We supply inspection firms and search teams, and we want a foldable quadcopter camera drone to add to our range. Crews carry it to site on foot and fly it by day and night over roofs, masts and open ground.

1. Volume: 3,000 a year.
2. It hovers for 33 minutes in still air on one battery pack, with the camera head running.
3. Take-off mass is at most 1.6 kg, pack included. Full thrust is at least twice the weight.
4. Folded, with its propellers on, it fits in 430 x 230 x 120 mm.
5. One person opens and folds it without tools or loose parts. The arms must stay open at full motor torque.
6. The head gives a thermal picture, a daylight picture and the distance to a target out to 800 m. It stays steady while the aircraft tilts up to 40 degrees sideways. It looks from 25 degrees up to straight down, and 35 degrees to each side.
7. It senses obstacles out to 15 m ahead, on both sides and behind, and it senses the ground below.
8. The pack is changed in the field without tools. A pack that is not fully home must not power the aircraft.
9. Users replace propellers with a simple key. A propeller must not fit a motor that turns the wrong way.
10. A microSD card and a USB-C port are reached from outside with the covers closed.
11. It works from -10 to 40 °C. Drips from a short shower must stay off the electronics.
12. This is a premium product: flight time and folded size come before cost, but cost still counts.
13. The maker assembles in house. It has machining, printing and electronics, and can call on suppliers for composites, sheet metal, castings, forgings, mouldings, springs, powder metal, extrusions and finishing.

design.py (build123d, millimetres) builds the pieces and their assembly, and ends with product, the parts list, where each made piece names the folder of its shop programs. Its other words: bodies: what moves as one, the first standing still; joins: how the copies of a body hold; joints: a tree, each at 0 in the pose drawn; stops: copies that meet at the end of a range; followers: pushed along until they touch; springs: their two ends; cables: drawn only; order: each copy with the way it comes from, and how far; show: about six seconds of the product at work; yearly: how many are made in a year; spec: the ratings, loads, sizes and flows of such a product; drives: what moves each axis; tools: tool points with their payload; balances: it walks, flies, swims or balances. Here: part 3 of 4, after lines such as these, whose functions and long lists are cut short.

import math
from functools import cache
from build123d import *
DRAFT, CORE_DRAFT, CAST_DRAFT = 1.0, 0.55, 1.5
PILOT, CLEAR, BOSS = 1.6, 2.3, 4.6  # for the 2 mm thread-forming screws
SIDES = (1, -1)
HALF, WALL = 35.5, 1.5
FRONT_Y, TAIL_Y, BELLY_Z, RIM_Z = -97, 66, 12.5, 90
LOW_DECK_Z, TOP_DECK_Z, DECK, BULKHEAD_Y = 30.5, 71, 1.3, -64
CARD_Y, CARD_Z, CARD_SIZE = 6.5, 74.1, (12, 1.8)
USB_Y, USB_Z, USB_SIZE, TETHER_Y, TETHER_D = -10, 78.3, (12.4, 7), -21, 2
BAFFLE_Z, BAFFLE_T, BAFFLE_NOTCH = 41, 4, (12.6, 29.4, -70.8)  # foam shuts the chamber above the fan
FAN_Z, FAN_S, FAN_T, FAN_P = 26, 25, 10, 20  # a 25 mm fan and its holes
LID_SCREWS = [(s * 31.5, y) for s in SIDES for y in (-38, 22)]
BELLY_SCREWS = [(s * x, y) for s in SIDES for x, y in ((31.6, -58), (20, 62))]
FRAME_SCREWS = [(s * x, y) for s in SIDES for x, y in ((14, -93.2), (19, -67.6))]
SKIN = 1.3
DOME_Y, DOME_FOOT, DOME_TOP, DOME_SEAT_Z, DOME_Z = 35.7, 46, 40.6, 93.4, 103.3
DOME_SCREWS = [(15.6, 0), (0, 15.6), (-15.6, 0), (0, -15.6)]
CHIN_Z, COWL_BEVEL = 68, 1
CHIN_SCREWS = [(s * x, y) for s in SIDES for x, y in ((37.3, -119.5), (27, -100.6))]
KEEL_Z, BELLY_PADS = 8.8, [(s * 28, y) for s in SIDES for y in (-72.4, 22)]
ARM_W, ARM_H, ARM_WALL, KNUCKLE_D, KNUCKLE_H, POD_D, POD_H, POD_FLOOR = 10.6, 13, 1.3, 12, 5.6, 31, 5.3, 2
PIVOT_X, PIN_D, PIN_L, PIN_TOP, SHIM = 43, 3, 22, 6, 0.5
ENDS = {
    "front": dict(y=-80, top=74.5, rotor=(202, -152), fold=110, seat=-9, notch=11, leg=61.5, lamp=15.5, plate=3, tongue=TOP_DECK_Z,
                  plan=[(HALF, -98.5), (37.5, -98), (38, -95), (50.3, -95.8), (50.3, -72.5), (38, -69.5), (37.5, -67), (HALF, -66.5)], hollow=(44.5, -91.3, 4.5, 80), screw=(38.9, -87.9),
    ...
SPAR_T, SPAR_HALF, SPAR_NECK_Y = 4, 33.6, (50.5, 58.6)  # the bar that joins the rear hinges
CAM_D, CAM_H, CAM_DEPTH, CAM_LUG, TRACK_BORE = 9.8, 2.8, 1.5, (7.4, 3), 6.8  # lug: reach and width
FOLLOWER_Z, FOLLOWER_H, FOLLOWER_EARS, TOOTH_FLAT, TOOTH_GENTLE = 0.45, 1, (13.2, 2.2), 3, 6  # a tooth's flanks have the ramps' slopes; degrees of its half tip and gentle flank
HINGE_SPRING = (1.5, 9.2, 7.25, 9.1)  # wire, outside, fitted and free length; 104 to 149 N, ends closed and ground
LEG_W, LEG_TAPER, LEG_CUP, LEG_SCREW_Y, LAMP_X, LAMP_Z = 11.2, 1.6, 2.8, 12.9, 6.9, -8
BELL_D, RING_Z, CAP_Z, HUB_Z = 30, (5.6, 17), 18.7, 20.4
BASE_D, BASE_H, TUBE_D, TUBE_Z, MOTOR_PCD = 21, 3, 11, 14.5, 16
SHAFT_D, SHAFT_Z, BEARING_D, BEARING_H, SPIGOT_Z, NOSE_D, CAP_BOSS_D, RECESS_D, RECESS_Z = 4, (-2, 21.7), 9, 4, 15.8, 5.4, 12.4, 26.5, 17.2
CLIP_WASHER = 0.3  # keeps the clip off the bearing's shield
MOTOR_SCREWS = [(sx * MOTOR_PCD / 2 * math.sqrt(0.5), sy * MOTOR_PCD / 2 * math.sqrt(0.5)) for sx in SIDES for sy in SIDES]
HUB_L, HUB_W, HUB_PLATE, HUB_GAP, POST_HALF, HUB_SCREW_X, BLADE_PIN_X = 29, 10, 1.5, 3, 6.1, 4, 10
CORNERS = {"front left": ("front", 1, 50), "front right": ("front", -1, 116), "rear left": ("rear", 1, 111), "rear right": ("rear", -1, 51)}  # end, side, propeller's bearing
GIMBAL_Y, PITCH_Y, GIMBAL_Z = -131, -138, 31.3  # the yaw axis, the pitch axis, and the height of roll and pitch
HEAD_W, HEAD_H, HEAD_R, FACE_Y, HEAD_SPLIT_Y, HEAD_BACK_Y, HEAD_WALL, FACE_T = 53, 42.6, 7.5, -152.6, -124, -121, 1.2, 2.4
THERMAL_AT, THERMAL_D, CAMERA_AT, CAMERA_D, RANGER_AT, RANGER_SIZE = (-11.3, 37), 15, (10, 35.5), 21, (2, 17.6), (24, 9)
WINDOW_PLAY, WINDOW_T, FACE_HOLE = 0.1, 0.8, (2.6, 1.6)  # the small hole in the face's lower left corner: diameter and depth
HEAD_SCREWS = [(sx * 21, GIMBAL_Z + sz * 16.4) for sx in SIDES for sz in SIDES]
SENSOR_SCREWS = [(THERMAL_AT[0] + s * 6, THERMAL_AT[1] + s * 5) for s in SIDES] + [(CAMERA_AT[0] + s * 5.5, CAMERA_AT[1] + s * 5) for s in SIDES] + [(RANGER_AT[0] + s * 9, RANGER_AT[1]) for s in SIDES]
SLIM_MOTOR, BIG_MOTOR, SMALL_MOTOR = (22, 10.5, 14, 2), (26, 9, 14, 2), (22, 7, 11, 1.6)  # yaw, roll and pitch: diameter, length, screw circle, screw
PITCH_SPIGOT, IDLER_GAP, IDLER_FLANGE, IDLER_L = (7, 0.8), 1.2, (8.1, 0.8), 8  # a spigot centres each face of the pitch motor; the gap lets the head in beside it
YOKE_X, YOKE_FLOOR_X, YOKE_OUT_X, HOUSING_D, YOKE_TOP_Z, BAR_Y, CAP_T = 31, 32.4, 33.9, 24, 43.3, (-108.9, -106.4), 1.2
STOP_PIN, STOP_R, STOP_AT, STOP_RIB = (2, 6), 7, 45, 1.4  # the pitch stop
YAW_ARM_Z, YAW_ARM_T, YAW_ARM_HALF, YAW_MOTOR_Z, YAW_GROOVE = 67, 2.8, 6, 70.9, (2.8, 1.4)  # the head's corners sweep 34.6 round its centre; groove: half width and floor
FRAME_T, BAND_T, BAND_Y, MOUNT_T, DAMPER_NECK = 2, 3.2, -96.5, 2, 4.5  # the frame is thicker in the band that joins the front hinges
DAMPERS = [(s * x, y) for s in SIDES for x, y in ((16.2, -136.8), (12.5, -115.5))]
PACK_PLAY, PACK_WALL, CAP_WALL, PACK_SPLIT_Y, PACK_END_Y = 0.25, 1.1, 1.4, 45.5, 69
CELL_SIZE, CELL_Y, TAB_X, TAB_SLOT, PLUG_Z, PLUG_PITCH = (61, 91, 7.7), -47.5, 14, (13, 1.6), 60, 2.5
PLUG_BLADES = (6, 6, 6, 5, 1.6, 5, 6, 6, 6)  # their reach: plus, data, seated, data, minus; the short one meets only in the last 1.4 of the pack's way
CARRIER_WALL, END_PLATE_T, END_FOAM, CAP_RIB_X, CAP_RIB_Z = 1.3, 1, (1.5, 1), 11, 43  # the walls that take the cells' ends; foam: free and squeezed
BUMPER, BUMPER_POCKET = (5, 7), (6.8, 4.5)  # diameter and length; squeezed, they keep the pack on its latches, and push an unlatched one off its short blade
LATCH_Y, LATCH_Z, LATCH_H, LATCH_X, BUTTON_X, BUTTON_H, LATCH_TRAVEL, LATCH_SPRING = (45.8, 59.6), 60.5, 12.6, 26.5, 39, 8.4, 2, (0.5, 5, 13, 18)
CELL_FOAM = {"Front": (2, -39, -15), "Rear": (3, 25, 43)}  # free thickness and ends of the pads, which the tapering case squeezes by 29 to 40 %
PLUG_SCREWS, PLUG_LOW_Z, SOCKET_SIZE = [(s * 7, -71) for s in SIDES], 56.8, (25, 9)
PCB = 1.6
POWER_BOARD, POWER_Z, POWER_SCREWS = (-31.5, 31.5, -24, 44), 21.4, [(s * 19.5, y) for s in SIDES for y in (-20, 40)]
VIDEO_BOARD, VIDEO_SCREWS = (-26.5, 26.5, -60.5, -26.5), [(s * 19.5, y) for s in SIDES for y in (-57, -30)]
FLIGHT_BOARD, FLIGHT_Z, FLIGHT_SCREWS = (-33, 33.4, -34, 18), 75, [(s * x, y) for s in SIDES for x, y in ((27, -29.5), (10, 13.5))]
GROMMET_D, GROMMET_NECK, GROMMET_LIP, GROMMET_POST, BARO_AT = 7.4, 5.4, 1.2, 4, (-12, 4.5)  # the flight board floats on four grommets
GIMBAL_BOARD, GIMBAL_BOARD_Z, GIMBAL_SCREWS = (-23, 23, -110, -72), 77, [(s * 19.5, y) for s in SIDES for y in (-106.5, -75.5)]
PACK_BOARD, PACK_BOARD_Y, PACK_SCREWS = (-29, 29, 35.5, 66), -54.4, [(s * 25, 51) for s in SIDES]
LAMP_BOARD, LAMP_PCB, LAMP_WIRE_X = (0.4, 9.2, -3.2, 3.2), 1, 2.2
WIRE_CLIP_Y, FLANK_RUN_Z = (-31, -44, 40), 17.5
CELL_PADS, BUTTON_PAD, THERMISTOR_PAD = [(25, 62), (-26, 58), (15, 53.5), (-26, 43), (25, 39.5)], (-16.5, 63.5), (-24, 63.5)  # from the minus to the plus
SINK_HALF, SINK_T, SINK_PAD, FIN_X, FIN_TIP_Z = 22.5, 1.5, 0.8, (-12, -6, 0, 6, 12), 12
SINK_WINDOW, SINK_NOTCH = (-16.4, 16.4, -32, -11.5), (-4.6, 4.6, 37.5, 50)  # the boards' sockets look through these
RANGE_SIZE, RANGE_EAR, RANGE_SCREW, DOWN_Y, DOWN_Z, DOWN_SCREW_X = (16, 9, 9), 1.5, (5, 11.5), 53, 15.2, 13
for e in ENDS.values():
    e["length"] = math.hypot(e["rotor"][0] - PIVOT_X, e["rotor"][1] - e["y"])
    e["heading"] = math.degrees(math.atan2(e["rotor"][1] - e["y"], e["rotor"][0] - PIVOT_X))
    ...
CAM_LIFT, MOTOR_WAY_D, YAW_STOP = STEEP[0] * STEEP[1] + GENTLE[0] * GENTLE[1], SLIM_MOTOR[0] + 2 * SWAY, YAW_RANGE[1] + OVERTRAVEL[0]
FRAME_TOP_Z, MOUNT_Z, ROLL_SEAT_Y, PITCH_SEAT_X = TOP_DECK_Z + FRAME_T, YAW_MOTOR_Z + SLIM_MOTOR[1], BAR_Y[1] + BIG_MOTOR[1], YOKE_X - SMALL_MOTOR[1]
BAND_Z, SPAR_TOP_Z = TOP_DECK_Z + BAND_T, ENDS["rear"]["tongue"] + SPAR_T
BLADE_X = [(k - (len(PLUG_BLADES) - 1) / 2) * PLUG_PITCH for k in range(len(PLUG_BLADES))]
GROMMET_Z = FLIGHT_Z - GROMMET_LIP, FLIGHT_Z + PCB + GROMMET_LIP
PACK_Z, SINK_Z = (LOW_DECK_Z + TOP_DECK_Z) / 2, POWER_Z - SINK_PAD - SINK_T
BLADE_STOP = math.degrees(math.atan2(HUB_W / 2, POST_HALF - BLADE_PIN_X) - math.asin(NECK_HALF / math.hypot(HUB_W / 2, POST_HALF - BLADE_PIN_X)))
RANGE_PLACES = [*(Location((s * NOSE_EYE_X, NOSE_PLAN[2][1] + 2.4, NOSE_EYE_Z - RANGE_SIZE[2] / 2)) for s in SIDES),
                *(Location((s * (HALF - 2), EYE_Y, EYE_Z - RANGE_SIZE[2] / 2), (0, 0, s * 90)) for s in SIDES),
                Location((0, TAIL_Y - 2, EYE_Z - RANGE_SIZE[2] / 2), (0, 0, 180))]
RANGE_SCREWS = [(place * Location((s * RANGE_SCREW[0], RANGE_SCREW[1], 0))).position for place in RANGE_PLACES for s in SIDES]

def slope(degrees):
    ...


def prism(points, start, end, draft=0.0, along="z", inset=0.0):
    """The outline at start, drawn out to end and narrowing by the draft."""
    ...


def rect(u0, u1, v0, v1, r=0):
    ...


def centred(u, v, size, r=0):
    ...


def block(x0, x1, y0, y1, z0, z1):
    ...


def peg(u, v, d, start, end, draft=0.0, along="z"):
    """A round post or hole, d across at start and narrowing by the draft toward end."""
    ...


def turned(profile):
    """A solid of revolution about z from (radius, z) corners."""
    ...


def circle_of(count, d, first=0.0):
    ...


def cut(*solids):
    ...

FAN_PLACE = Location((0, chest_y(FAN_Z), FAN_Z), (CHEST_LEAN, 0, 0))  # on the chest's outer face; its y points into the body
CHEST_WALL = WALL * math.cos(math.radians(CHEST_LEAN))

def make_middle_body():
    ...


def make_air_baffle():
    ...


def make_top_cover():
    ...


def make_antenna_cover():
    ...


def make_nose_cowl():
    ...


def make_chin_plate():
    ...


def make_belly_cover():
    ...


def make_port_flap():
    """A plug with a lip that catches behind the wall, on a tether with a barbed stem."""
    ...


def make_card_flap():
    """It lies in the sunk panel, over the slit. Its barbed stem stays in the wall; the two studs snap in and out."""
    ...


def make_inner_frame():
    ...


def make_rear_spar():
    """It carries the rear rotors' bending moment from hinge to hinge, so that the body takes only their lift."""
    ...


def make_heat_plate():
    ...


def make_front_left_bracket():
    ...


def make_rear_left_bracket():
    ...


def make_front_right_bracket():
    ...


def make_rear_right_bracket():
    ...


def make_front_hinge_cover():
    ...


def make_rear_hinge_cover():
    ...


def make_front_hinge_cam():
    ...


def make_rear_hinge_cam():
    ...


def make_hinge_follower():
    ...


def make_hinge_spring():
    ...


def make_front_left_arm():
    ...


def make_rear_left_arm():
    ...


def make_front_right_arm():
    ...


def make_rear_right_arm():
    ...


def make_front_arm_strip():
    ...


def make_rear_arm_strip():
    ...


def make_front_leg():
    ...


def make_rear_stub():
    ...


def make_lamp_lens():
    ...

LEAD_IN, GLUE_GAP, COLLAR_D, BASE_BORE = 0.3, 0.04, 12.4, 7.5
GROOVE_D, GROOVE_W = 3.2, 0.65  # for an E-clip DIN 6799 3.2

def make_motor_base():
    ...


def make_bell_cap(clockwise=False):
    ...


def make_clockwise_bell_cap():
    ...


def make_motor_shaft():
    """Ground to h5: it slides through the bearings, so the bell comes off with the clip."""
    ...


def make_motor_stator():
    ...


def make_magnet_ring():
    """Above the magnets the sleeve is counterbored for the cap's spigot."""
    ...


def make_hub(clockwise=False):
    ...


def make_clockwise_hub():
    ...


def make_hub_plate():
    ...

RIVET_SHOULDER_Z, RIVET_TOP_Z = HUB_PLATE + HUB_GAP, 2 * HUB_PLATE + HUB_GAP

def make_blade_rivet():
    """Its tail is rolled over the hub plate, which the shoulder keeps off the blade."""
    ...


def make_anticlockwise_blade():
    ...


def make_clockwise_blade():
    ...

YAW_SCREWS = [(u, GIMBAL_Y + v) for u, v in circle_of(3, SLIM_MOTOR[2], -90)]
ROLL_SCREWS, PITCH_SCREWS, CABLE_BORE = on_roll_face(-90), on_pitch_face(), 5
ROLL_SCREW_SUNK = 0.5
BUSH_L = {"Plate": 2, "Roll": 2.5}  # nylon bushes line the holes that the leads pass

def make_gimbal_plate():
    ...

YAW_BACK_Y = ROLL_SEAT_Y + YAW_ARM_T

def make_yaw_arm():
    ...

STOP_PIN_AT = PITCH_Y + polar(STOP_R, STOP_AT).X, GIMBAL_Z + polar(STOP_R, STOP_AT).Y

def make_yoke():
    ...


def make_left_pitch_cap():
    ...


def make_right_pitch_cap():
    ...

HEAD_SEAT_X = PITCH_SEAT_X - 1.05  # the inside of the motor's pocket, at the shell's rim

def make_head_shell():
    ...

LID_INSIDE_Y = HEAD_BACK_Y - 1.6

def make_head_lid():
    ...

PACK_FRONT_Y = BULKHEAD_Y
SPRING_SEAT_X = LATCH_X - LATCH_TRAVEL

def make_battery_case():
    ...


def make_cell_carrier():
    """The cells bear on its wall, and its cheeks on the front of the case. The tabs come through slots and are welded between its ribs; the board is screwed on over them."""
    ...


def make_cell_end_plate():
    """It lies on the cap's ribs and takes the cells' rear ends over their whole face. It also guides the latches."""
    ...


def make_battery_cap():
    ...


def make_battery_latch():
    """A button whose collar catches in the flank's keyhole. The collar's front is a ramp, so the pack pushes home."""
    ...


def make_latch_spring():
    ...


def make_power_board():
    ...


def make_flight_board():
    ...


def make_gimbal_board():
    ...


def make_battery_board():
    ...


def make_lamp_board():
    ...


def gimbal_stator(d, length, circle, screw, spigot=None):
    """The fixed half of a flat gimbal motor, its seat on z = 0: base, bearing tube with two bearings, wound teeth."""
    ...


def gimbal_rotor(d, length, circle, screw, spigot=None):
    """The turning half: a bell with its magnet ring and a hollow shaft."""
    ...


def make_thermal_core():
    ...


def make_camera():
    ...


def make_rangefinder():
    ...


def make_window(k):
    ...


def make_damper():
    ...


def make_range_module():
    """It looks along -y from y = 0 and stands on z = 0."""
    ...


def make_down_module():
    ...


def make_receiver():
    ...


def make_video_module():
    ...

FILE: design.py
THERMAL_PADS = {"Power": (SINK_WINDOW[3] + 0.5, SINK_NOTCH[2] - 0.5), "Video": (VIDEO_BOARD[2] + 1, SINK_WINDOW[2] - 0.5)}


def make_thermal_pad(name):
    return block(-15.5, 15.5, *THERMAL_PADS[name], SINK_Z + SINK_T, POWER_Z)


def make_grommet():
    (low, high), post, neck, lip = GROMMET_Z, GROMMET_POST / 2, GROMMET_NECK / 2, GROMMET_D / 2
    return turned([(post, low), (lip - 0.5, low), (lip, FLIGHT_Z), (neck, FLIGHT_Z), (neck, FLIGHT_Z + PCB), (lip, FLIGHT_Z + PCB), (lip - 0.5, high), (post, high)])


def make_barometer_foam():
    """Open-cell foam, which shapes itself over the chip and keeps draughts off it."""
    with BuildPart() as foam:
        add(prism(centred(0, 0, (5, 5)), 0, 3))
        cut(prism(centred(0, 0, (3.4, 3.4)), 0, 1.4))
    return foam.part


def make_card_socket():
    """It hangs under the flight board, its mouth at the board's edge."""
    edge = FLIGHT_BOARD[1]
    with BuildPart() as socket:
        add(prism(rect(CARD_Y - 6.8, CARD_Y + 6.8, FLIGHT_Z - 1.7, FLIGHT_Z), edge, edge - 15, along="x"))
        cut(prism(centred(CARD_Y, CARD_Z, (11.2, 1)), edge + 1, edge - 14, along="x"))
    return socket.part


def make_usb_socket():
    """It stands on the flight board, its mouth at the board's edge."""
    edge, z = FLIGHT_BOARD[0], FLIGHT_Z + PCB + 1.65
    with BuildPart() as socket:
        add(prism(centred(USB_Y, z, (9, 3.3), 1.6), edge, edge + 7.3, along="x"))
        cut(prism(centred(USB_Y, z, (8.4, 2.6), 1.25), edge - 1, edge + 6.3, along="x"))
        add(prism(centred(USB_Y, z, (6.7, 0.7)), edge + 0.5, edge + 6.5, along="x"))
    return socket.part


def make_fan_frame():
    """A 25 x 25 x 10 fan along y, its inlet on y = 0."""
    with BuildPart() as frame:
        add(prism(centred(0, 0, (FAN_S, FAN_S), 2), 0, FAN_T, along="y"))
        cut(peg(0, 0, 22.6, 0, FAN_T, along="y"), *(peg(sx * FAN_P / 2, sz * FAN_P / 2, 2.8, 0, FAN_T, along="y") for sx in SIDES for sz in SIDES))
        add(peg(0, 0, 14, FAN_T - 1.8, FAN_T, along="y"))
        add([block(-1, 1, FAN_T - 1.8, FAN_T, 6, 11.8).rotate(Axis.Y, a) for a in (0, 120, 240)])
        add(peg(0, 0, 6, 2.5, FAN_T - 1, along="y"))
    return frame.part


def make_fan_rotor():
    with BuildPart() as rotor:
        add(peg(0, 0, 14, 0.5, FAN_T - 2.2, along="y"))
        vane = prism([(-2.6, 1), (-1.8, 1), (2.6, 7.4), (1.8, 7.4)], 6, 10.6)
        add([vane.rotate(Axis.Y, 360 * k / 7) for k in range(7)])
        cut(peg(0, 0, 6.1, 2.45, FAN_T, along="y"))
    return rotor.part


def plug_blades(start, reaches):
    return [prism(centred(x, PLUG_Z, (0.6, 6)), start, BULKHEAD_Y + reach, along="y") for x, reach in zip(BLADE_X, reaches)]


def make_battery_plug():
    back = BULKHEAD_Y - WALL - 0.3
    with BuildPart() as plug:
        add([block(-SOCKET_SIZE[0] / 2, SOCKET_SIZE[0] / 2, back - 9.5, back, PLUG_LOW_Z, TOP_DECK_Z), *plug_blades(back, PLUG_BLADES)])
        cut(*(peg(x, y, PILOT, TOP_DECK_Z, TOP_DECK_Z - 7) for x, y in PLUG_SCREWS))
    return plug.part


def make_battery_socket():
    with BuildPart() as socket:
        add(prism(centred(0, PLUG_Z, SOCKET_SIZE), PACK_FRONT_Y + 0.2, PACK_BOARD_Y - PCB, along="y"))
        cut(*plug_blades(PACK_FRONT_Y, [max(PLUG_BLADES) + 0.5] * len(BLADE_X)))
    return socket.part


def make_cell():
    w, length, t = CELL_SIZE
    return prism(rect(-w / 2, w / 2, 0, t, 1.5), CELL_Y, CELL_Y + length, along="y")


def cell_pad(end):
    """Foam above and below the cells, drawn as the tapering case presses it; z = 0 is the middle of the stack."""
    inside = lambda y: (TOP_DECK_Z - LOW_DECK_Z) / 2 - DECK - PACK_PLAY - PACK_WALL - (TAIL_Y - y) * slope(CORE_DRAFT)
    (_, y0, y1), z = CELL_FOAM[end], 2 * CELL_SIZE[2]
    return prism([(y0, z), (y1, z), (y1, inside(y1)), (y0, inside(y0))], -20, 20, along="x")


def make_end_pad():
    w, length, t = CELL_SIZE
    return prism(centred(0, PACK_Z, (w - 1, 30)), CELL_Y + length, CELL_Y + length + END_FOAM[1], along="y")


def make_thermistor():
    z = PACK_Z + 2 * CELL_SIZE[2]
    return prism(centred(THERMISTOR_PAD[0] - 1, -12, (3.6, 25), 0.5), z, z + 0.5)


def make_power_button():
    return peg(0, LATCH_Z, 8, PACK_END_Y - 10, PACK_END_Y, along="y").fuse(peg(0, LATCH_Z, 10, PACK_END_Y, PACK_END_Y + 0.8, 30, "y"))


def make_button_nut():
    with BuildPart() as nut:
        with BuildSketch(Plane.XZ.offset(CAP_WALL - PACK_END_Y)):
            with Locations((0, LATCH_Z)):
                RegularPolygon(5, 6, major_radius=False)
                Circle(4, mode=Mode.SUBTRACT)
        extrude(amount=2)
    return nut.part


def make_wire_clip():
    """It hangs from z = 0, and the wires run along y."""
    with BuildPart() as clip:
        add(prism(rect(-3.3, 3.3, -6, 0, 0.8), -1.5, 1.5, along="y"))
        cut(prism(rect(-2.6, 2.6, -5.4, -0.6, 0.5), -2, 2, along="y"), block(-0.4, 0.4, -2, 2, -7, -3))
    return clip.part


def make_antenna():
    return block(0, 0.8, -1.3, 1.3, -50, -8)


# Standard parts

def screw(d, length, head, high, kind):
    """Its head bears on z = 0. kind: cap, button or countersunk with a hexagon socket; pan or tapping with a cross recess."""
    r, h = d / 2, head / 2
    tip = [(0, -length), (0.2 * r, -length), (r, 0.8 * d - length)] if kind == "tapping" else [(0, -length), (0.76 * r, -length), (r, 0.12 * d - length)]
    top = {"cap": [(r, 0), (h, 0), (h, 0.9 * high), (0.92 * h, high), (0, high)], "countersunk": [(r, r - h), (h, 0), (0, 0)],
           "button": [(r, 0), (h, 0), (h, 0.15 * high), (0.75 * h, 0.7 * high), (0.42 * h, high), (0, high)]}.get(kind, [(r, 0), (h, 0), (h, 0.5 * high), (0.66 * h, high), (0, high)])
    with BuildPart() as piece:
        add(turned(tip + top))
        with BuildSketch(Plane.XY.offset(high)):
            if kind in ("pan", "tapping"):
                Rectangle(0.55 * head, 0.12 * head)
                Rectangle(0.12 * head, 0.55 * head)
            else:
                RegularPolygon(0.3 * d if kind != "cap" else 0.375 * d, 6, major_radius=False)
        extrude(amount=-0.4 * d, mode=Mode.SUBTRACT)
    return piece.part


def sleeve(bore, d, low, high):
    return turned([(bore / 2, low), (d / 2, low), (d / 2, high), (bore / 2, high)])


def dowel(d, length):
    return turned([(0, 0), (d / 2 - 0.3, 0), (d / 2, 0.3), (d / 2, length - 0.3), (d / 2 - 0.3, length), (0, length)])


def make_fan_nut():
    with BuildPart() as nut:
        with BuildSketch():
            RegularPolygon(2.5, 6, major_radius=False)
            Circle(1.25, mode=Mode.SUBTRACT)
        extrude(amount=2)
    return nut.part


def make_clip():
    with BuildPart() as clip:
        add(sleeve(GROOVE_D, 7, 0, 0.6))
        cut(prism([(0, -1.3), (4, -1.6), (4, 1.6), (0, 1.3)], 0, 0.6))
    return clip.part


# Where the copies stand

def facing(at, way):
    """A place whose +z, the head of a screw, points this way."""
    return Location(Plane(tuple(at), z_dir=way))


def turned_to(at, z_dir, x_dir):
    return Location(Plane(at, x_dir=x_dir, z_dir=z_dir))


UP, DOWN, FORE, AFT, LEFT, RIGHT = (0, 0, 1), (0, 0, -1), (0, -1, 0), (0, 1, 0), (1, 0, 0), (-1, 0, 0)
FLIP = Rot(180, 0, 0)
HINGE, ARM, MOTOR, ROTOR, LEG, BLADE, END, SIDE = {}, {}, {}, {}, {}, {}, {}, {}
for corner, (end, side, bearing) in CORNERS.items():
    e = END[corner] = ENDS[end]
    SIDE[corner] = side
    HINGE[corner] = Location((side * PIVOT_X, e["y"], e["top"]))
    ARM[corner] = HINGE[corner] * Rot(0, 0, 90 - side * (90 - e["heading"]))
    MOTOR[corner] = ARM[corner] * Pos(e["length"], 0, e["seat"])
    ROTOR[corner] = Location(MOTOR[corner].position, (0, 0, bearing))
    LEG[corner] = ARM[corner] * Pos(e["length"], 0, -ARM_H)
    BLADE[corner] = [ROTOR[corner] * Rot(0, 0, a) * Pos(BLADE_PIN_X, 0, HUB_Z + HUB_PLATE + HUB_GAP / 2) for a in (0, 180)]
FRONT, REAR = list(CORNERS)[:2], list(CORNERS)[2:]
CLOCKWISE, ANTICLOCKWISE = ["front left", "rear right"], ["front right", "rear left"]  # diagonal rotors must turn alike, so the rear right blades take the front left ones' hand
COVER = {c: HINGE[c] * (Pos(0, 0, -ARM_H - SHIM - END[c]["plate"]) if SIDE[c] > 0 else Pos(0, 0, -ARM_H - SHIM) * Rot(0, 180, 0)) for c in CORNERS}
FOLLOWER = {c: HINGE[c] * Pos(0, 0, FOLLOWER_Z) * Rot(0, 0, 90 - SIDE[c] * (90 - END[c]["midway"])) for c in CORNERS}
YAW_MOTOR = turned_to((0, GIMBAL_Y, MOUNT_Z), DOWN, FORE)
ROLL_MOTOR = turned_to((0, ROLL_SEAT_Y, GIMBAL_Z), FORE, DOWN)
PITCH_MOTOR = turned_to((YOKE_X, PITCH_Y, GIMBAL_Z), RIGHT, FORE)
IDLER = facing((-YOKE_OUT_X, PITCH_Y, GIMBAL_Z), LEFT)
FAN = FAN_PLACE * Pos(0, CHEST_WALL, 0)
LATCH = [Location(), Pos(0, 0, 2 * LATCH_Z) * Rot(0, 180, 0)]
LATCH_MID_Y = sum(LATCH_Y) / 2 + 0.6

PACK_BOARD_PLACE = turned_to((0, PACK_BOARD_Y, 0), FORE, LEFT)
WIRE_CLIPS = [turned_to((s * (HALF - WALL - (FLANK_RUN_Z - BELLY_Z) * slope(CORE_DRAFT)), y, FLANK_RUN_Z), (s, 0, slope(CORE_DRAFT)), (s * slope(CORE_DRAFT), 0, -1)) for s in SIDES for y in WIRE_CLIP_Y]
ANTENNA = Pos(1.2 - LEG_W / 2, 0, 0) * Rot(0, -LEG_TAPER, 0)

if __name__ == "__main__":
    tapping = {length: screw(2, length, 3.8, 1.66, "tapping") for length in (6, 8, 10)}
    small = {length: screw(1.6, length, 3.2, 1.3, "pan") for length in (3, 4, 6)}
    sunk = {length: screw(2, length, 4.48, 0, "countersunk") for length in (4, 5, 6)}
    button = {length: screw(2.5, length, 4.7, 1.4, "button") for length in (5, 14, 16)}
    lid_screw, hub_screw, plate_screw, frame_screw = screw(1.6, 4, 3, 1.6, "cap"), screw(2, 10, 3.8, 2, "cap"), screw(2, 4, 3.8, 2, "cap"), screw(2, 5, 4, 1.6, "pan")
    cover_screw, grease, grommet, grommet_washer = screw(2, 8, 4, 1.6, "pan"), sleeve(PIN_D + 0.2, TRACK_BORE, -CAM_DEPTH, -0.3), make_grommet(), sleeve(2.2, 7, 0, 0.5)
    lid_insert, hinge_insert, hinge_pin, shim = sleeve(1.6, 2.6, -3, 0), sleeve(2.5, 3.5, -4, 0), dowel(PIN_D, PIN_L), sleeve(PIN_D + 0.2, 7, 0, SHIM)
    inner_ring, outer_ring = sleeve(SHAFT_D, 5.6, 0, BEARING_H), sleeve(5.64, BEARING_D, 0, BEARING_H)
    front_cover, rear_cover, follower, hinge_spring = make_front_hinge_cover(), make_rear_hinge_cover(), make_hinge_follower(), make_hinge_spring()
    front_cam, rear_cam, front_pad, rear_pad, fan_nut = make_front_hinge_cam(), make_rear_hinge_cam(), cell_pad("Front"), cell_pad("Rear"), make_fan_nut()
    clip_washer, bush = sleeve(SHAFT_D + 0.05, 5.5, -CLIP_WASHER, 0), {n: sleeve(4, CABLE_BORE - GLUE_GAP, 0, length) for n, length in BUSH_L.items()}
    front_strip, rear_strip, front_leg, rear_stub, lens, lamp, antenna = make_front_arm_strip(), make_rear_arm_strip(), make_front_leg(), make_rear_stub(), make_lamp_lens(), make_lamp_board(), make_antenna()
    base, stator, ring, bell_cap, shaft, clip = make_motor_base(), make_motor_stator(), make_magnet_ring(), make_bell_cap(), make_motor_shaft(), make_clip()
    hub, hub_plate, rivet, clockwise, anticlockwise = make_hub(), make_hub_plate(), make_blade_rivet(), make_clockwise_blade(), make_anticlockwise_blade()
    clockwise_cap, clockwise_hub, damper, range_module, wire_clip = make_clockwise_bell_cap(), make_clockwise_hub(), make_damper(), make_range_module(), make_wire_clip()
    idler_ring = turned([(2.18, 0), (IDLER_FLANGE[0] / 2, 0), (IDLER_FLANGE[0] / 2, IDLER_FLANGE[1]), (3.5, IDLER_FLANGE[1]), (3.5, 3), (2.18, 3)])
    bumper = peg(0, 0, BUMPER[0] * math.sqrt(BUMPER[1] / BUMPER_POCKET[1]), PACK_FRONT_Y, PACK_FRONT_Y + BUMPER_POCKET[1], along="y")
    cell, latch, latch_spring, foot = make_cell(), make_battery_latch(), make_latch_spring(), turned([(0, 0), (4, 0), (3.35, -2), (0, -2)])
    hub_top = HUB_Z + RIVET_TOP_Z
    assembly = Compound(children=[
        Location() * make_middle_body(),  # Middle body-1
        Location() * make_top_cover(),  # Top cover-1
        Location((0, DOME_Y, 0)) * make_antenna_cover(),  # Antenna cover-1
        Location() * make_nose_cowl(),  # Nose cowl-1
        Location() * make_chin_plate(),  # Chin plate-1
        Location() * make_belly_cover(),  # Belly cover-1
        Location() * make_port_flap(),  # Port flap-1
        Location() * make_card_flap(),  # Card flap-1
        Location() * make_inner_frame(),  # Inner frame-1
        Location((0, 0, SPAR_TOP_Z - SPAR_T)) * make_rear_spar(),  # Rear spar-1
        Location() * make_heat_plate(),  # Heat plate-1
        *[Location((x, y, KEEL_Z)) * foot for x, y in BELLY_PADS],  # Belly pad
        Location((0, 0, POWER_Z)) * make_power_board(),  # Power board-1
        Location((0, 0, FLIGHT_Z)) * make_flight_board(),  # Flight board-1
        Location((0, 0, GIMBAL_BOARD_Z)) * make_gimbal_board(),  # Gimbal board-1
        Location((0, 0, POWER_Z)) * make_video_module(),  # Video module-1
        Location() * make_thermal_pad("Power"),  # Power thermal pad-1
        Location() * make_thermal_pad("Video"),  # Video thermal pad-1
        Location((0, DOME_Y, 0)) * make_receiver(),  # Satellite receiver-1
        *[place * range_module for place in RANGE_PLACES],  # Range module
        Location() * make_down_module(),  # Downward module-1
        FAN * make_fan_frame(),  # Fan frame-1
        FAN * make_fan_rotor(),  # Fan rotor-1
        Location() * make_battery_plug(),  # Battery plug-1
        Location((0, 0, BAFFLE_Z)) * make_air_baffle(),  # Air baffle-1
        *[place * wire_clip for place in WIRE_CLIPS],  # Wire clip
        *[Location((x, y, RIM_Z)) * lid_insert for x, y in LID_SCREWS],  # Lid insert
        *[Location((x, y, RIM_Z + 1)) * lid_screw for x, y in LID_SCREWS],  # Lid screw
        *[facing((x, DOME_Y + y, DOME_SEAT_Z - SKIN), DOWN) * tapping[8] for x, y in DOME_SCREWS],  # Antenna cover screw
        *[facing((x, y, CHIN_Z + 1.7), DOWN) * tapping[10] for x, y in CHIN_SCREWS],  # Chin screw
        *[facing((x, y, KEEL_Z + 1.8), DOWN) * tapping[8] for x, y in BELLY_SCREWS],  # Belly screw
        *[Location((x, y, BAND_Z)) * tapping[8] for x, y in FRAME_SCREWS + PLUG_SCREWS],  # Frame screw
        *[facing((x, y, SINK_Z), DOWN) * tapping[10] for x, y in POWER_SCREWS + VIDEO_SCREWS],  # Heat plate screw
        *[Location((x, y, 0)) * grommet for x, y in FLIGHT_SCREWS],  # Board grommet
        *[Location((x, y, GROMMET_Z[1])) * grommet_washer for x, y in FLIGHT_SCREWS],  # Grommet washer
        *[Location((x, y, GROMMET_Z[1] + 0.5)) * tapping[6] for x, y in FLIGHT_SCREWS],  # Flight board screw
        Location((*BARO_AT, FLIGHT_Z + PCB)) * make_barometer_foam(),  # Barometer foam-1
        Location() * make_card_socket(),  # Card socket-1
        Location() * make_usb_socket(),  # USB socket-1
        *[Location((x, y, GIMBAL_BOARD_Z + PCB)) * frame_screw for x, y in GIMBAL_SCREWS],  # Gimbal board screw
        *[Location(p + Vector(0, 0, RANGE_EAR)) * frame_screw for p in RANGE_SCREWS[:4]],  # Nose module screw
        *[Location(p + Vector(0, 0, RANGE_EAR)) * tapping[6] for p in RANGE_SCREWS[4:]],  # Range module screw
        *[Location((s * DOWN_SCREW_X, DOWN_Y, DOWN_Z + 1.2)) * tapping[6] for s in SIDES],  # Downward module screw
        *[FAN_PLACE * facing((s * FAN_P / 2, 0, -FAN_P / 2), FORE) * button[14] for s in SIDES],  # Fan screw
        *[FAN * facing((s * FAN_P / 2, FAN_T, -FAN_P / 2), AFT) * fan_nut for s in SIDES],  # Fan nut
        Location() * make_front_left_bracket(),  # Front left bracket-1
        Location() * make_front_right_bracket(),  # Front right bracket-1
        Location() * make_rear_left_bracket(),  # Rear left bracket-1
        Location() * make_rear_right_bracket(),  # Rear right bracket-1
        *[COVER[c] * front_cover for c in FRONT],  # Front hinge cover
        *[COVER[c] * rear_cover for c in REAR],  # Rear hinge cover
        *[HINGE[c] * Pos(0, 0, PIN_TOP - PIN_L) * hinge_pin for c in CORNERS],  # Hinge pin
        *[HINGE[c] * Pos(0, 0, -ARM_H - SHIM) * shim for c in CORNERS],  # Thrust washer
        *[ARM[c] * front_cam for c in FRONT],  # Front hinge cam
        *[ARM[c] * rear_cam for c in REAR],  # Rear hinge cam
        *[ARM[c] * grease for c in CORNERS],  # Hinge grease
        *[FOLLOWER[c] * follower for c in CORNERS],  # Hinge follower
        *[FOLLOWER[c] * Pos(0, 0, FOLLOWER_H) * hinge_spring for c in CORNERS],  # Hinge spring
        *[facing((SIDE[c] * END[c]["screw"][0], END[c]["screw"][1], END[c]["foot"] - END[c]["plate"]), DOWN) * cover_screw for c in CORNERS],  # Hinge cover screw
        *[Location((SIDE[c] * x, y, BAND_Z)) * button[16] for c in FRONT for x, y in END[c]["screws"]],  # Front hinge screw
        *[facing((SIDE[c] * x, y, END[c]["foot"] - END[c]["plate"]), DOWN) * button[16] for c in REAR for x, y in END[c]["screws"]],  # Rear hinge screw
        *[facing((SIDE[c] * x, y, SPAR_TOP_Z), DOWN) * hinge_insert for c in REAR for x, y in END[c]["screws"]],  # Hinge insert
        ARM["front left"] * make_front_left_arm(),  # Front left arm-1
        ARM["front right"] * make_front_right_arm(),  # Front right arm-1
        ARM["rear left"] * make_rear_left_arm(),  # Rear left arm-1
        ARM["rear right"] * make_rear_right_arm(),  # Rear right arm-1
        *[ARM[c] * front_strip for c in FRONT],  # Front arm strip
        *[ARM[c] * rear_strip for c in REAR],  # Rear arm strip
        *[LEG[c] * front_leg for c in FRONT],  # Front leg
        *[LEG[c] * rear_stub for c in REAR],  # Rear stub
        *[LEG[c] * ANTENNA * antenna for c in FRONT],  # Link antenna
        *[LEG[c] * Pos(LAMP_X, 0, 1.2 - END[c]["lamp"]) * lens for c in CORNERS],  # Lamp lens
        *[LEG[c] * Pos(0, 0, LAMP_Z + LAMP_PCB) * FLIP * lamp for c in CORNERS],  # Lamp board
        *[LEG[c] * Pos(0, s * LEG_SCREW_Y, -LEG_CUP) * FLIP * tapping[8] for c in CORNERS for s in SIDES],  # Leg screw
        *[MOTOR[c] * base for c in CORNERS],  # Motor base
        *[MOTOR[c] * stator for c in CORNERS],  # Motor stator
        *[MOTOR[c] * Pos(0, 0, z) * outer_ring for c in CORNERS for z in (0, TUBE_Z - BEARING_H)],  # Motor bearing outer ring
        *[ROTOR[c] * Pos(0, 0, z) * inner_ring for c in CORNERS for z in (0, TUBE_Z - BEARING_H)],  # Motor bearing inner ring
        *[MOTOR[c] * Pos(x, y, -POD_FLOOR) * FLIP * button[5] for c in CORNERS for x, y in MOTOR_SCREWS],  # Motor screw
        *[ROTOR[c] * ring for c in CORNERS],  # Magnet ring
        *[ROTOR[c] * bell_cap for c in ANTICLOCKWISE],  # Bell cap
        *[ROTOR[c] * clockwise_cap for c in CLOCKWISE],  # Clockwise bell cap
        *[ROTOR[c] * shaft for c in CORNERS],  # Motor shaft
        *[ROTOR[c] * clip_washer for c in CORNERS],  # Clip washer
        *[ROTOR[c] * Pos(0, 0, -CLIP_WASHER - 0.62) * clip for c in CORNERS],  # Shaft clip
        *[ROTOR[c] * Pos(0, 0, HUB_Z) * hub for c in ANTICLOCKWISE],  # Hub
        *[ROTOR[c] * Pos(0, 0, HUB_Z) * clockwise_hub for c in CLOCKWISE],  # Clockwise hub
        *[ROTOR[c] * Pos(0, 0, hub_top - HUB_PLATE) * hub_plate for c in CORNERS],  # Hub plate
        *[ROTOR[c] * Pos(s * BLADE_PIN_X, 0, HUB_Z) * rivet for c in CORNERS for s in SIDES],  # Blade rivet
        *[ROTOR[c] * Pos(s * HUB_SCREW_X, 0, hub_top) * hub_screw for c in CORNERS for s in SIDES],  # Hub screw
        *[place * clockwise for c in CLOCKWISE for place in BLADE[c]],  # Clockwise blade
        *[place * anticlockwise for c in ANTICLOCKWISE for place in BLADE[c]],  # Anticlockwise blade
        *[Location((x, y, 0)) * damper for x, y in DAMPERS],  # Damper
        Location((0, 0, MOUNT_Z)) * make_gimbal_plate(),  # Gimbal plate-1
        YAW_MOTOR * gimbal_stator(*SLIM_MOTOR),  # Yaw stator-1
        YAW_MOTOR * gimbal_rotor(*SLIM_MOTOR),  # Yaw rotor-1
        ROLL_MOTOR * gimbal_stator(*BIG_MOTOR),  # Gimbal stator-1
        ROLL_MOTOR * gimbal_rotor(*BIG_MOTOR),  # Gimbal rotor-1
        PITCH_MOTOR * gimbal_stator(*SMALL_MOTOR, PITCH_SPIGOT),  # Pitch stator-1
        PITCH_MOTOR * gimbal_rotor(*SMALL_MOTOR, PITCH_SPIGOT),  # Pitch rotor-1
        Location() * make_yaw_arm(),  # Yaw arm-1
        Location() * make_yoke(),  # Yoke-1
        Location() * make_left_pitch_cap(),  # Left pitch cap-1
        Location() * make_right_pitch_cap(),  # Right pitch cap-1
        Location() * make_head_shell(),  # Head shell-1
        Location() * make_head_lid(),  # Head lid-1
        Location() * make_thermal_core(),  # Thermal core-1
        Location() * make_camera(),  # Camera-1
        Location() * make_rangefinder(),  # Rangefinder-1
        Location() * make_window(0),  # Thermal window-1
        Location() * make_window(1),  # Camera window-1
        Location() * make_window(2),  # Rangefinder window-1
        IDLER * idler_ring,  # Idler bearing outer ring-1
        IDLER * sleeve(PIN_D, 4.3, 0, 3),  # Idler bearing inner ring-1
        IDLER * Pos(0, 0, 0.2) * dowel(PIN_D, IDLER_L),  # Idler pin-1
        facing((0.2 - YOKE_OUT_X, *STOP_PIN_AT), LEFT) * dowel(*STOP_PIN),  # Stop pin-1
        Location((0, GIMBAL_Y, MOUNT_Z)) * bush["Plate"],  # Plate bush-1
        *[facing((0, y, GIMBAL_Z), FORE) * bush["Roll"] for y in (YAW_BACK_Y, BAR_Y[1])],  # Roll bush
        *[Location((x, y, MOUNT_Z + MOUNT_T)) * plate_screw for x, y in YAW_SCREWS],  # Yaw stator screw
        *[facing((x, y, YAW_ARM_Z + 0.06), DOWN) * sunk[6] for x, y in YAW_SCREWS],  # Yaw rotor screw
        *[facing((x, YAW_BACK_Y - 0.06, z), AFT) * sunk[5] for x, z in ROLL_SCREWS],  # Roll stator screw
        *[facing((x, BAR_Y[0] + ROLL_SCREW_SUNK + 0.01, z), FORE) * sunk[4] for x, z in ROLL_SCREWS],  # Roll rotor screw
        *[facing((YOKE_FLOOR_X, y, z), LEFT) * small[3] for y, z in PITCH_SCREWS],  # Pitch stator screw
        *[facing((HEAD_SEAT_X - (HEAD_SPLIT_Y - y) * slope(DRAFT), y, z), RIGHT) * small[3] for y, z in PITCH_SCREWS],  # Pitch rotor screw
        *[facing((x, HEAD_BACK_Y, z), AFT) * small[6] for x, z in HEAD_SCREWS],  # Head screw
        *[facing((x, HEAD_BACK_Y, z), AFT) * small[4] for x, z in SENSOR_SCREWS],  # Sensor screw
        Location() * make_battery_case(),  # Battery case-1
        Location() * make_battery_cap(),  # Battery cap-1
        *[Location((0, 0, PACK_Z + k * CELL_SIZE[2])) * cell for k in (-2, -1, 0, 1)],  # Cell
        *[Location((0, 0, PACK_Z), (0, a, 0)) * front_pad for a in (0, 180)],  # Front cell pad
        *[Location((0, 0, PACK_Z), (0, a, 0)) * rear_pad for a in (0, 180)],  # Rear cell pad
        PACK_BOARD_PLACE * make_battery_board(),  # Battery board-1
        *[facing((x, PACK_BOARD_Y - PCB, z), FORE) * tapping[6] for x, z in PACK_SCREWS],  # Battery board screw
        Location() * make_battery_socket(),  # Battery socket-1
        Location() * make_power_button(),  # Power button-1
        Location() * make_button_nut(),  # Button nut-1
        Location() * make_cell_carrier(),  # Cell carrier-1
        turned_to((0, PACK_SPLIT_Y, 0), FORE, LEFT) * make_cell_end_plate(),  # Cell end plate-1
        Location() * make_end_pad(),  # End cell pad-1
        Location() * make_thermistor(),  # Cell thermistor-1
        *[Location((x, 0, z)) * bumper for x, z in PACK_SCREWS],  # Pack bumper
        *[place * latch for place in LATCH],  # Battery latch
        *[facing((s * SPRING_SEAT_X, LATCH_MID_Y, LATCH_Z), (s, 0, 0)) * latch_spring for s in SIDES],  # Latch spring
    ])


# The product

def copies(name, *numbers):
    return [f"{name}-{n}" for n in numbers]


def all_of(name, count):
    return copies(name, *range(1, count + 1))


def put(names, way=None, travel=30, **more):
    return {"put": names if isinstance(names, list) else [names], **({"from": list(way), "travel": travel} if way else {}), **more}


def made(name, material, finish, **more):
    return {name: {"folder": name.lower().replace(" ", "_"), "material": material, "finish": finish, **more}}


def bought(name, what, finish=None, material=None, grams=None, **more):
    return {name: {k: v for k, v in dict(bought=what, finish=finish, material=material, grams=grams, **more).items() if v is not None}}


def tapped(d, starts, way, depth):
    return [{"male": False, "d": d, "pitch": {1.6: 0.35, 2: 0.4}[d], "from": list(p), "to": list(Vector(p) + Vector(way) * depth)} for p in starts]


def motor_face(size, z, way):
    return tapped(size[3], [(x, y, z) for x, y in circle_of(3, size[2])], way, 2.2)


def sensor_threads(k):
    return tapped(1.6, [(x, LID_INSIDE_Y, z) for x, z in SENSOR_SCREWS[2 * k:2 * k + 2]], FORE, 4)


def panel_thread(male, length):
    return [{"male": male, "d": 8, "pitch": 0.75, "from": [0, PACK_END_Y - CAP_WALL, LATCH_Z], "to": [0, PACK_END_Y - CAP_WALL - length, LATCH_Z]}]


def at(place, x=0, y=0, z=0):
    return list((place * Pos(x, y, z)).position)


def on(body, *points):
    return [[body, list(p)] for p in points]


def lead(d, colour, *runs):
    return {"d": d, "finish": f"{colour} plastic", "through": [point for run in runs for point in run]}


GREY, BLACK, GREY_PAINT, BLACK_PAINT = "#4a4a4e plastic", "#1e1e20 plastic", "#47474b paint", "#19191b paint"
CAST, NYLON = "aluminium A380", "PA6-GF30"
YAW_UNIT = "brushless gimbal motor 1806, hollow shaft, two bearings, magnetic angle sensor, 12 V 0.8 A, 0.06 N m"
ROLL_UNIT = "brushless gimbal motor 2204, hollow shaft, two bearings, magnetic angle sensor, 12 V 0.8 A, 0.06 N m"
PITCH_UNIT = "brushless gimbal motor 1803, hollow shaft, 7 h6 spigots, two bearings, magnetic angle sensor, 12 V 0.5 A, 0.03 N m"
FAN_UNIT = "brushless fan motor with impeller, 25 x 25 x 10, 5 V 0.6 W, 4 m3/h"
# Every screw that goes into metal, the hub screws too, carries a threadlocking patch.
SCREWS = {"Lid screw": "ISO4762 M1.6x4", "Antenna cover screw": "TAPPING 2x8", "Chin screw": "TAPPING 2x10", "Belly screw": "TAPPING 2x8", "Frame screw": "TAPPING 2x8", "Heat plate screw": "TAPPING 2x10",
          "Flight board screw": "TAPPING 2x6", "Gimbal board screw": "ISO7045 M2x5", "Nose module screw": "ISO7045 M2x5", "Range module screw": "TAPPING 2x6", "Downward module screw": "TAPPING 2x6",
          "Fan screw": "ISO7380 M2.5x14", "Fan nut": "ISO4032 M2.5",
          "Front hinge screw": "ISO7380 M2.5x16", "Rear hinge screw": "ISO7380 M2.5x16", "Leg screw": "TAPPING 2x8", "Motor screw": "ISO7380 M2.5x5", "Yaw stator screw": "ISO4762 M2x4",
          "Hinge cover screw": "ISO7045 M2x8", "Yaw rotor screw": "ISO10642 M2x6", "Roll stator screw": "ISO10642 M2x5", "Roll rotor screw": "ISO10642 M2x4", "Pitch stator screw": "ISO7045 M1.6x3", "Pitch rotor screw": "ISO7045 M1.6x3",
          "Head screw": "ISO7045 M1.6x6", "Sensor screw": "ISO7045 M1.6x4", "Battery board screw": "TAPPING 2x6"}
pieces = {}
for entry in [
    *(made(n, "PC-ABS", GREY) for n in ("Middle body", "Top cover", "Nose cowl", "Chin plate", "Belly cover", "Antenna cover")), *(made(n, "PC-ABS V0", GREY) for n in ("Battery case", "Battery cap", "Cell carrier")),
    made("Cell end plate", "PC V0", BLACK), made("Air baffle", "foam", "black foam"),
    *(made(n, "silicone", "#3a3a3d rubber") for n in ("Port flap", "Card flap")), made("Battery latch", "acetal (POM)", BLACK), made("Latch spring", "stainless steel 304", "steel"),
    made("Inner frame", CAST, "aluminium"), made("Rear spar", "aluminium 6061-T6", "aluminium"), made("Heat plate", CAST, "aluminium"),
    *(made(f"{c.capitalize()} bracket", CAST, GREY_PAINT) for c in CORNERS), *(made(f"{c.capitalize()} arm", NYLON, GREY) for c in CORNERS),
    *(made(f"{end} hinge cover", "aluminium 5052-H32", GREY_PAINT) for end in ("Front", "Rear")), *(made(f"{end} arm strip", NYLON, GREY) for end in ("Front", "Rear")),
    *(made(n, "stainless steel 420", "steel") for n in ("Front hinge cam", "Rear hinge cam", "Hinge follower")), made("Hinge spring", "spring steel", "steel"),
    made("Front leg", "PA6", BLACK), made("Rear stub", "PA6", BLACK), made("Lamp lens", "PC", "clear"),
    *(made(n, "aluminium 6061-T6", "black anodised aluminium") for n in ("Motor base", "Bell cap", "Clockwise bell cap")), made("Motor shaft", "stainless steel 303", "steel"),
    *(made(n, NYLON, BLACK) for n in ("Hub", "Clockwise hub", "Hub plate")), *(made(n, NYLON, "#2c2c2f plastic") for n in ("Clockwise blade", "Anticlockwise blade")),
    made("Blade rivet", "stainless steel 304", "steel", set=True),
    made("Gimbal plate", "aluminium 5052-H32", "black anodised aluminium"), *(made(n, CAST, BLACK_PAINT) for n in ("Yaw arm", "Yoke", "Head shell", "Head lid")),
    *(made(n, "PC-ABS", BLACK) for n in ("Left pitch cap", "Right pitch cap")),
    *(made(f"{n} board", "FR4", "green") for n in ("Power", "Flight", "Gimbal", "Battery", "Lamp")),
    bought("Motor stator", "brushless motor stator 2510, wound with 12 coils, 650 KV, 15.4 V, 7 A continuous, 12 A peak", "copper", "electrical steel and copper", 27),
    bought("Magnet ring", "brushless motor rotor ring 30 x 11, 14 magnets N48SH in a steel sleeve", BLACK_PAINT, "steel and neodymium", 12),
    *(bought(f"Motor bearing {n} ring", "BEARING 684") for n in ("outer", "inner")), *(bought(f"Idler bearing {n} ring", "flanged ball bearing F683ZZ, 3 x 7 x 3", "steel", "bearing steel", grams) for n, grams in (("outer", 0.4), ("inner", 0.13))),
    bought("Shaft clip", "DIN6799 3.2"), bought("Clip washer", "brass shim washer 4 x 5.5 x 0.3", "brass", "brass", 0.03), bought("Hub screw", "ISO4762 M2x10", "steel"),
    *(bought(f"{n} pin", f"hardened dowel pin {d} m6 x {length}, steel, ISO 8734", "steel", "hardened steel, 60 HRC", grams) for n, d, length, grams in (("Hinge", PIN_D, PIN_L, 1.2), ("Stop", *STOP_PIN, 0.15))),
    bought("Idler pin", f"ground needle roller {PIN_D} x {IDLER_L}, 0 to -0.01, DIN 5402", "steel", "hardened steel, 60 HRC", 0.44),
    bought("Hinge grease", "lithium grease with PTFE, NLGI 2, -40 to 120 C, 0.04 g a hinge", "white plastic", "grease", 0.04),
    bought("Board grommet", f"silicone damping grommet, 30 Shore A, bore {GROMMET_POST}, for a {GROMMET_NECK} hole in {PCB} board", "#3a6ea5 rubber", "silicone", 0.09),
    bought("Grommet washer", "large washer M2, 2.2 x 7 x 0.5", "steel", "stainless steel", 0.14), bought("Barometer foam", "adhesive open-cell foam pad 5 x 5 x 3", "black foam", "foam", 0.01),
    bought("Card socket", "microSD card socket, push-push, 13.6 x 15 x 1.7, a locked card stands 1.2 out", "steel", "stainless steel", 0.8),
    bought("USB socket", "USB-C socket, 9 x 3.3 x 7.3, for board mounting", "steel", "stainless steel", 0.8),
    *(bought(f"{n} bush", f"nylon cable bush 4 x 5 x {length}", "black plastic", "PA6", round(0.008 * length, 2)) for n, length in BUSH_L.items()),
    bought("Thrust washer", "ptfe washer M3, 3.2 x 7 x 0.5", "white plastic", "PTFE", 0.03), bought("Lid insert", "INSERT M1.6x3"), bought("Hinge insert", "INSERT M2.5x4"), bought("Belly pad", "FOOT 8x2"),
    bought("Yaw stator", YAW_UNIT, BLACK_PAINT, "aluminium, steel and copper", 12, threads=motor_face(SLIM_MOTOR, 0, UP)),
    bought("Yaw rotor", YAW_UNIT, BLACK_PAINT, "aluminium and neodymium", 8, threads=motor_face(SLIM_MOTOR, SLIM_MOTOR[1], DOWN)),
    bought("Gimbal stator", ROLL_UNIT, BLACK_PAINT, "aluminium, steel and copper", 12, threads=motor_face(BIG_MOTOR, 0, UP)),
    bought("Gimbal rotor", ROLL_UNIT, BLACK_PAINT, "aluminium and neodymium", 8, threads=motor_face(BIG_MOTOR, BIG_MOTOR[1], DOWN)),
    bought("Pitch stator", PITCH_UNIT, BLACK_PAINT, "aluminium, steel and copper", 7, threads=motor_face(SMALL_MOTOR, 0, UP)),
    bought("Pitch rotor", PITCH_UNIT, BLACK_PAINT, "aluminium and neodymium", 5, threads=motor_face(SMALL_MOTOR, SMALL_MOTOR[1], DOWN)),
    bought("Damper", "gimbal damping ball 8 mm, silicone", "black rubber", "silicone", 0.3),
    bought("Thermal core", "thermal camera core 640 x 512, 9.1 mm lens, 3.3 V 0.6 W", BLACK_PAINT, "aluminium", 18, threads=sensor_threads(0)),
    bought("Camera", "camera module 1/2.8 inch, 5 MP, with inertial sensor, 3.3 V 0.6 W", "#2a2a2c paint", "aluminium", 13, threads=sensor_threads(1)),
    bought("Rangefinder", "laser rangefinder module 905 nm, 5 to 1000 m, 3.3 V 0.5 W", BLACK_PAINT, "aluminium", 12, threads=sensor_threads(2)),
    bought("Thermal window", f"germanium window {THERMAL_D - 2 * WINDOW_PLAY:g} x {WINDOW_T}, coated", "#3b2140 paint", "germanium", 0.6),
    bought("Camera window", f"glass window {CAMERA_D - 2 * WINDOW_PLAY:g} x {WINDOW_T}, coated", "clear", "glass", 0.6),
    bought("Rangefinder window", f"infrared filter glass {RANGER_SIZE[0] - 2 * WINDOW_PLAY:g} x {RANGER_SIZE[1] - 2 * WINDOW_PLAY:g} x {WINDOW_T}, corners R1.1", "#08080a paint", "glass", 0.4),
    bought("Range module", "laser obstacle sensor module, 0.1 to 20 m, 5 V 0.3 W", "#0e0e10 plastic", "PC", 2),
    bought("Downward module", "downward camera and laser range sensor module, 5 V 0.5 W", BLACK, "FR4", 3),
    bought("Satellite receiver", "GNSS receiver module with 25 mm patch antenna and compass, 5 V 0.4 W", "#c9b99a paint", "ceramic and FR4", 19),
    bought("Video module", "video encoder, recorder (4-bit SD bus) and 2.4 and 5.8 GHz radio module, 12 V 5 W", "#20402c paint", "FR4", 14),
    bought("Link antenna", "printed antenna strip, 2.4 and 5.8 GHz", "#20402c paint", "FR4", 0.3),
    *(bought(f"{n} thermal pad", f"thermal pad 31 x {y1 - y0:g} x 1, 3 W/mK", "#7f9fc4 rubber", "silicone", round(0.078 * (y1 - y0), 1)) for n, (y0, y1) in THERMAL_PADS.items()),  # drawn squeezed by 20 %
    bought("Fan frame", FAN_UNIT, "black plastic", "PBT", 4.6), bought("Fan rotor", FAN_UNIT, "dark grey plastic", "PBT", 3.2),
    bought("Battery plug", "blade battery connector, 9 blades at 2.5 mm, one last-mate, 50 A, male", BLACK, "PBT", 6), bought("Battery socket", "blade battery connector, 9 ways at 2.5 mm, 50 A, female", BLACK, "PBT", 4),
    bought("Cell", "lithium polymer pouch cell 776191, 3.85 V, 6.5 Ah, 10 C", "aluminium", "lithium polymer", 101),
    *(bought(f"{end} cell pad", f"adhesive foam pad 40 x {y1 - y0} x {t}", "black foam", "foam", 0.2) for end, (t, y0, y1) in CELL_FOAM.items()),
    bought("Power button", "sealed push button switch M8 x 0.75, momentary, 24 V 50 mA", BLACK, "PBT", 1.5, threads=panel_thread(True, 6)), bought("Button nut", "panel nut M8 x 0.75", "steel", "brass", 0.6, threads=panel_thread(False, 2)),
    bought("End cell pad", f"adhesive foam pad {CELL_SIZE[0] - 1} x 30 x {END_FOAM[0]}", "black foam", "foam", 0.3), bought("Cell thermistor", "film thermistor NTC 10k, 25 x 3.6 x 0.5, with leads", "#c98a2b plastic", "polyimide", 0.1),
    bought("Pack bumper", f"adhesive silicone bumper {BUMPER[0]} x {BUMPER[1]}, 40 Shore A", "black rubber", "silicone", 0.18),  # drawn squeezed by a third
    bought("Wire clip", "adhesive cable clip, 5 mm", "white plastic", "PA6", 0.1),
    *(bought(n, what, "blackened steel") for n, what in SCREWS.items()),
]:
    pieces.update(entry)

bodies, joins, joints, stops, followers, springs, drives, cables, order = {"frame": ["Middle body-1"]}, [], [], [], [], [], [], [], []
STOWED, SPREAD = {}, {}

for k, c in enumerate(CORNERS, 1):
    e, side, front = END[c], SIDE[c], c in FRONT
    name, j, pair = c.capitalize(), (k - 1) % 2 + 1, (2 * k - 1, 2 * k)
    arm, bracket, (cover, strip, cam) = f"{name} arm-1", f"{name} bracket-1", (f"{name.split()[0]} {n}-{j}" for n in ("hinge cover", "arm strip", "hinge cam"))
    foot_piece, aerial = (f"Front leg-{j}", [f"Link antenna-{j}"]) if front else (f"Rear stub-{j}", [])
    hand = CLOCKWISE if c in CLOCKWISE else ANTICLOCKWISE
    blades = copies("Clockwise blade" if c in CLOCKWISE else "Anticlockwise blade", 2 * hand.index(c) + 1, 2 * hand.index(c) + 2)
    bell, hub = (f"{'Clockwise ' + n.lower() if c in CLOCKWISE else n}-{hand.index(c) + 1}" for n in ("Bell cap", "Hub"))
    motor_screws, outer, inner = copies("Motor screw", *range(4 * k - 3, 4 * k + 1)), copies("Motor bearing outer ring", *pair), copies("Motor bearing inner ring", *pair)
    own = lambda *names: [f"{n}-{k}" for n in names]
    bodies[f"{c} arm"] = [arm, strip, cam, foot_piece, *aerial, *own("Hinge grease", "Lamp lens", "Lamp board", "Motor base", "Motor stator"), *copies("Leg screw", *pair), *motor_screws, *outer]
    bodies[f"{c} rotor"] = [bell, hub, *own("Magnet ring", "Motor shaft", "Clip washer", "Shaft clip", "Hub plate"), *inner, *copies("Blade rivet", *pair), *copies("Hub screw", *pair)]
    bodies[f"{c} follower"] = own("Hinge follower")
    # The strip is welded by ultrasound; the small ridge that melts into the seam is not drawn
    joins += [[f"Hinge pin-{k}", bracket, "press"], [strip, arm, "weld"], [f"Lamp lens-{k}", foot_piece, "glue"], [f"Lamp board-{k}", foot_piece, "glue"],
              *([a, foot_piece, "glue"] for a in aerial), [*own("Motor stator", "Motor base"), "glue"], [f"Magnet ring-{k}", bell, "glue"], [f"Motor shaft-{k}", bell, "press"],
              *([o, f"Motor base-{k}", "press"] for o in outer), [*own("Shaft clip", "Motor shaft"), "snap"], *([r, f"Hub plate-{k}", "stake"] for r in copies("Blade rivet", *pair))]
    joins += [[i, f"Motor shaft-{k}", "press"] for i in inner]
    # To fold, the rear blades are laid together along their arm and the front ones turned in line with theirs.
    heading, fold = 90 - side * (90 - e["heading"]), side * e["fold"]
    turn = (heading + side * 9 - CORNERS[c][2] + 90) % 180 - 90 if front else (heading + 90 - side * 17 - CORNERS[c][2] + 180) % 360 - 180
    STOWED[c] = {f"{c} spin": round(turn), **({} if front else {f"{c} blade 1": 90, f"{c} blade 2": -90})}
    SPREAD[c] = {f"{c} fold": fold}
    joints += [{"name": f"{c} fold", "type": "hinge", "on": "frame", "moves": f"{c} arm", "at": at(HINGE[c]), "axis": UP, "range": sorted((0, fold)), "after": STOWED[c], "holds_by": [f"Hinge follower-{k}", cam],
                "lifted": True},
               {"name": f"{c} detent", "type": "slide", "on": "frame", "moves": f"{c} follower", "at": at(HINGE[c]), "axis": UP, "range": [0, CAM_LIFT]},
               {"name": f"{c} spin", "type": "hinge", "on": f"{c} arm", "moves": f"{c} rotor", "at": at(MOTOR[c]), "axis": UP}]
    stops += [{"joint": f"{c} fold", "at": a, "between": [arm, bracket]} for a in (0, fold)]
    followers.append({"joint": f"{c} detent", "between": [f"Hinge follower-{k}", cam], "toward": -1})
    seat = FOLLOWER_Z + FOLLOWER_H
    springs.append({"copy": f"Hinge spring-{k}", "from": [f"{c} follower", at(HINGE[c], z=seat)], "to": ["frame", at(HINGE[c], z=seat + HINGE_SPRING[2])]})
    # 650 rpm a volt is 0.0147 N m an ampere: 0.1 N m at 7 A, with 10 W in the ventilated windings. The front pair hovers on 0.078.
    drives.append({"joint": f"{c} spin", "by": own("Motor stator", "Magnet ring"), "rated": 0.1, "peak": 0.17, "speed": 48000, "brake": False})
    for n, (blade, place) in enumerate(zip(blades, BLADE[c]), 1):
        bodies[f"{c} blade {n}"] = [blade]
        joints.append({"name": f"{c} blade {n}", "type": "hinge", "on": f"{c} rotor", "moves": f"{c} blade {n}", "at": at(place), "axis": UP, "range": [-BLADE_STOP, BLADE_STOP], "holds_by": "load"})  # spinning flings it straight
        stops += [{"joint": f"{c} blade {n}", "at": s * BLADE_STOP, "between": [blade, hub]} for s in SIDES]
    # A tube through the empty lower seat backs the upper bearing's inner ring as the shaft goes in. The lower bearing follows, pushed on both rings, with the base's flange in a collet.
    # Bells and propellers are balanced once built. The wires are laid in the open channel before the strip shuts it.
    order += [
        {"group": f"{c} bell", "steps": [put(bell), put(own("Motor shaft"), DOWN), put(own("Magnet ring"), DOWN)]},
        {"group": f"{c} motor", "steps": [put(own("Motor base")), put([outer[1], inner[1]], UP), put(own("Motor stator"), UP), put(f"@{c} bell", UP), put([outer[0], inner[0]], DOWN),
                                          put(own("Clip washer"), DOWN), put(own("Shaft clip"), -ROTOR[c].x_axis.direction)]},
        {"group": f"{c} propeller", "steps": [put(hub), put(blades, UP), put(own("Hub plate"), UP), put(copies("Blade rivet", *pair), DOWN)]},
        {"group": f"{c} leg", "steps": [put(foot_piece), put(own("Lamp lens"), UP), put(own("Lamp board"), UP), *(put(a, (LEG[c] * ANTENNA).z_axis.direction, 60) for a in aerial)]},
        {"group": f"{c} boom", "steps": [put(arm), put(f"@{c} motor", UP), put(motor_screws, DOWN), put(strip, DOWN), put(f"@{c} leg", DOWN), put(copies("Leg screw", *pair), DOWN, 70),
                                         put(cam, UP), put(own("Hinge grease"), in_place="poured")]},
        {"group": f"{c} hinge", "steps": [put(bracket), put(own("Hinge pin"), DOWN), put(own("Hinge spring"), DOWN), put(own("Hinge follower"), DOWN), put(f"@{c} boom", DOWN, 50),
                                          put(own("Thrust washer"), DOWN), put(cover, DOWN), put(own("Hinge cover screw"), DOWN)]}]
for c, behind in zip(FRONT, REAR):  # the front legs sweep across the open rear arms, so those fold first
    next(j for j in joints if j["name"] == f"{c} fold")["after"] = {**STOWED[behind], **SPREAD[behind], **STOWED[c]}

UPPER_PADS, LOWER_PADS = ([f"{end} cell pad-{n}" for end in CELL_FOAM] for n in (1, 2))
bodies.update({
    "fan": ["Fan rotor-1"],
    "yaw": ["Yaw arm-1", "Yaw rotor-1", "Gimbal stator-1", *all_of("Yaw rotor screw", 3), *all_of("Roll stator screw", 3), "Roll bush-1"],
    "roll": ["Yoke-1", "Gimbal rotor-1", "Pitch stator-1", "Left pitch cap-1", "Right pitch cap-1", "Idler bearing outer ring-1", "Stop pin-1", *all_of("Roll rotor screw", 3), *all_of("Pitch stator screw", 3),
             "Roll bush-2"],
    "head": ["Head shell-1", "Head lid-1", "Pitch rotor-1", "Thermal core-1", "Camera-1", "Rangefinder-1", "Thermal window-1", "Camera window-1", "Rangefinder window-1", "Idler bearing inner ring-1", "Idler pin-1",
             *all_of("Pitch rotor screw", 3), *all_of("Head screw", 4), *all_of("Sensor screw", 6)],
    "battery": ["Battery case-1", "Battery cap-1", *all_of("Cell", 4), *UPPER_PADS, *LOWER_PADS, "Battery board-1", *all_of("Battery board screw", 2), "Battery socket-1", "Power button-1", "Button nut-1",
                "Cell carrier-1", "Cell end plate-1", "End cell pad-1", "Cell thermistor-1", *all_of("Pack bumper", 2), *all_of("Latch spring", 2)],
    "left latch": ["Battery latch-1"], "right latch": ["Battery latch-2"]})
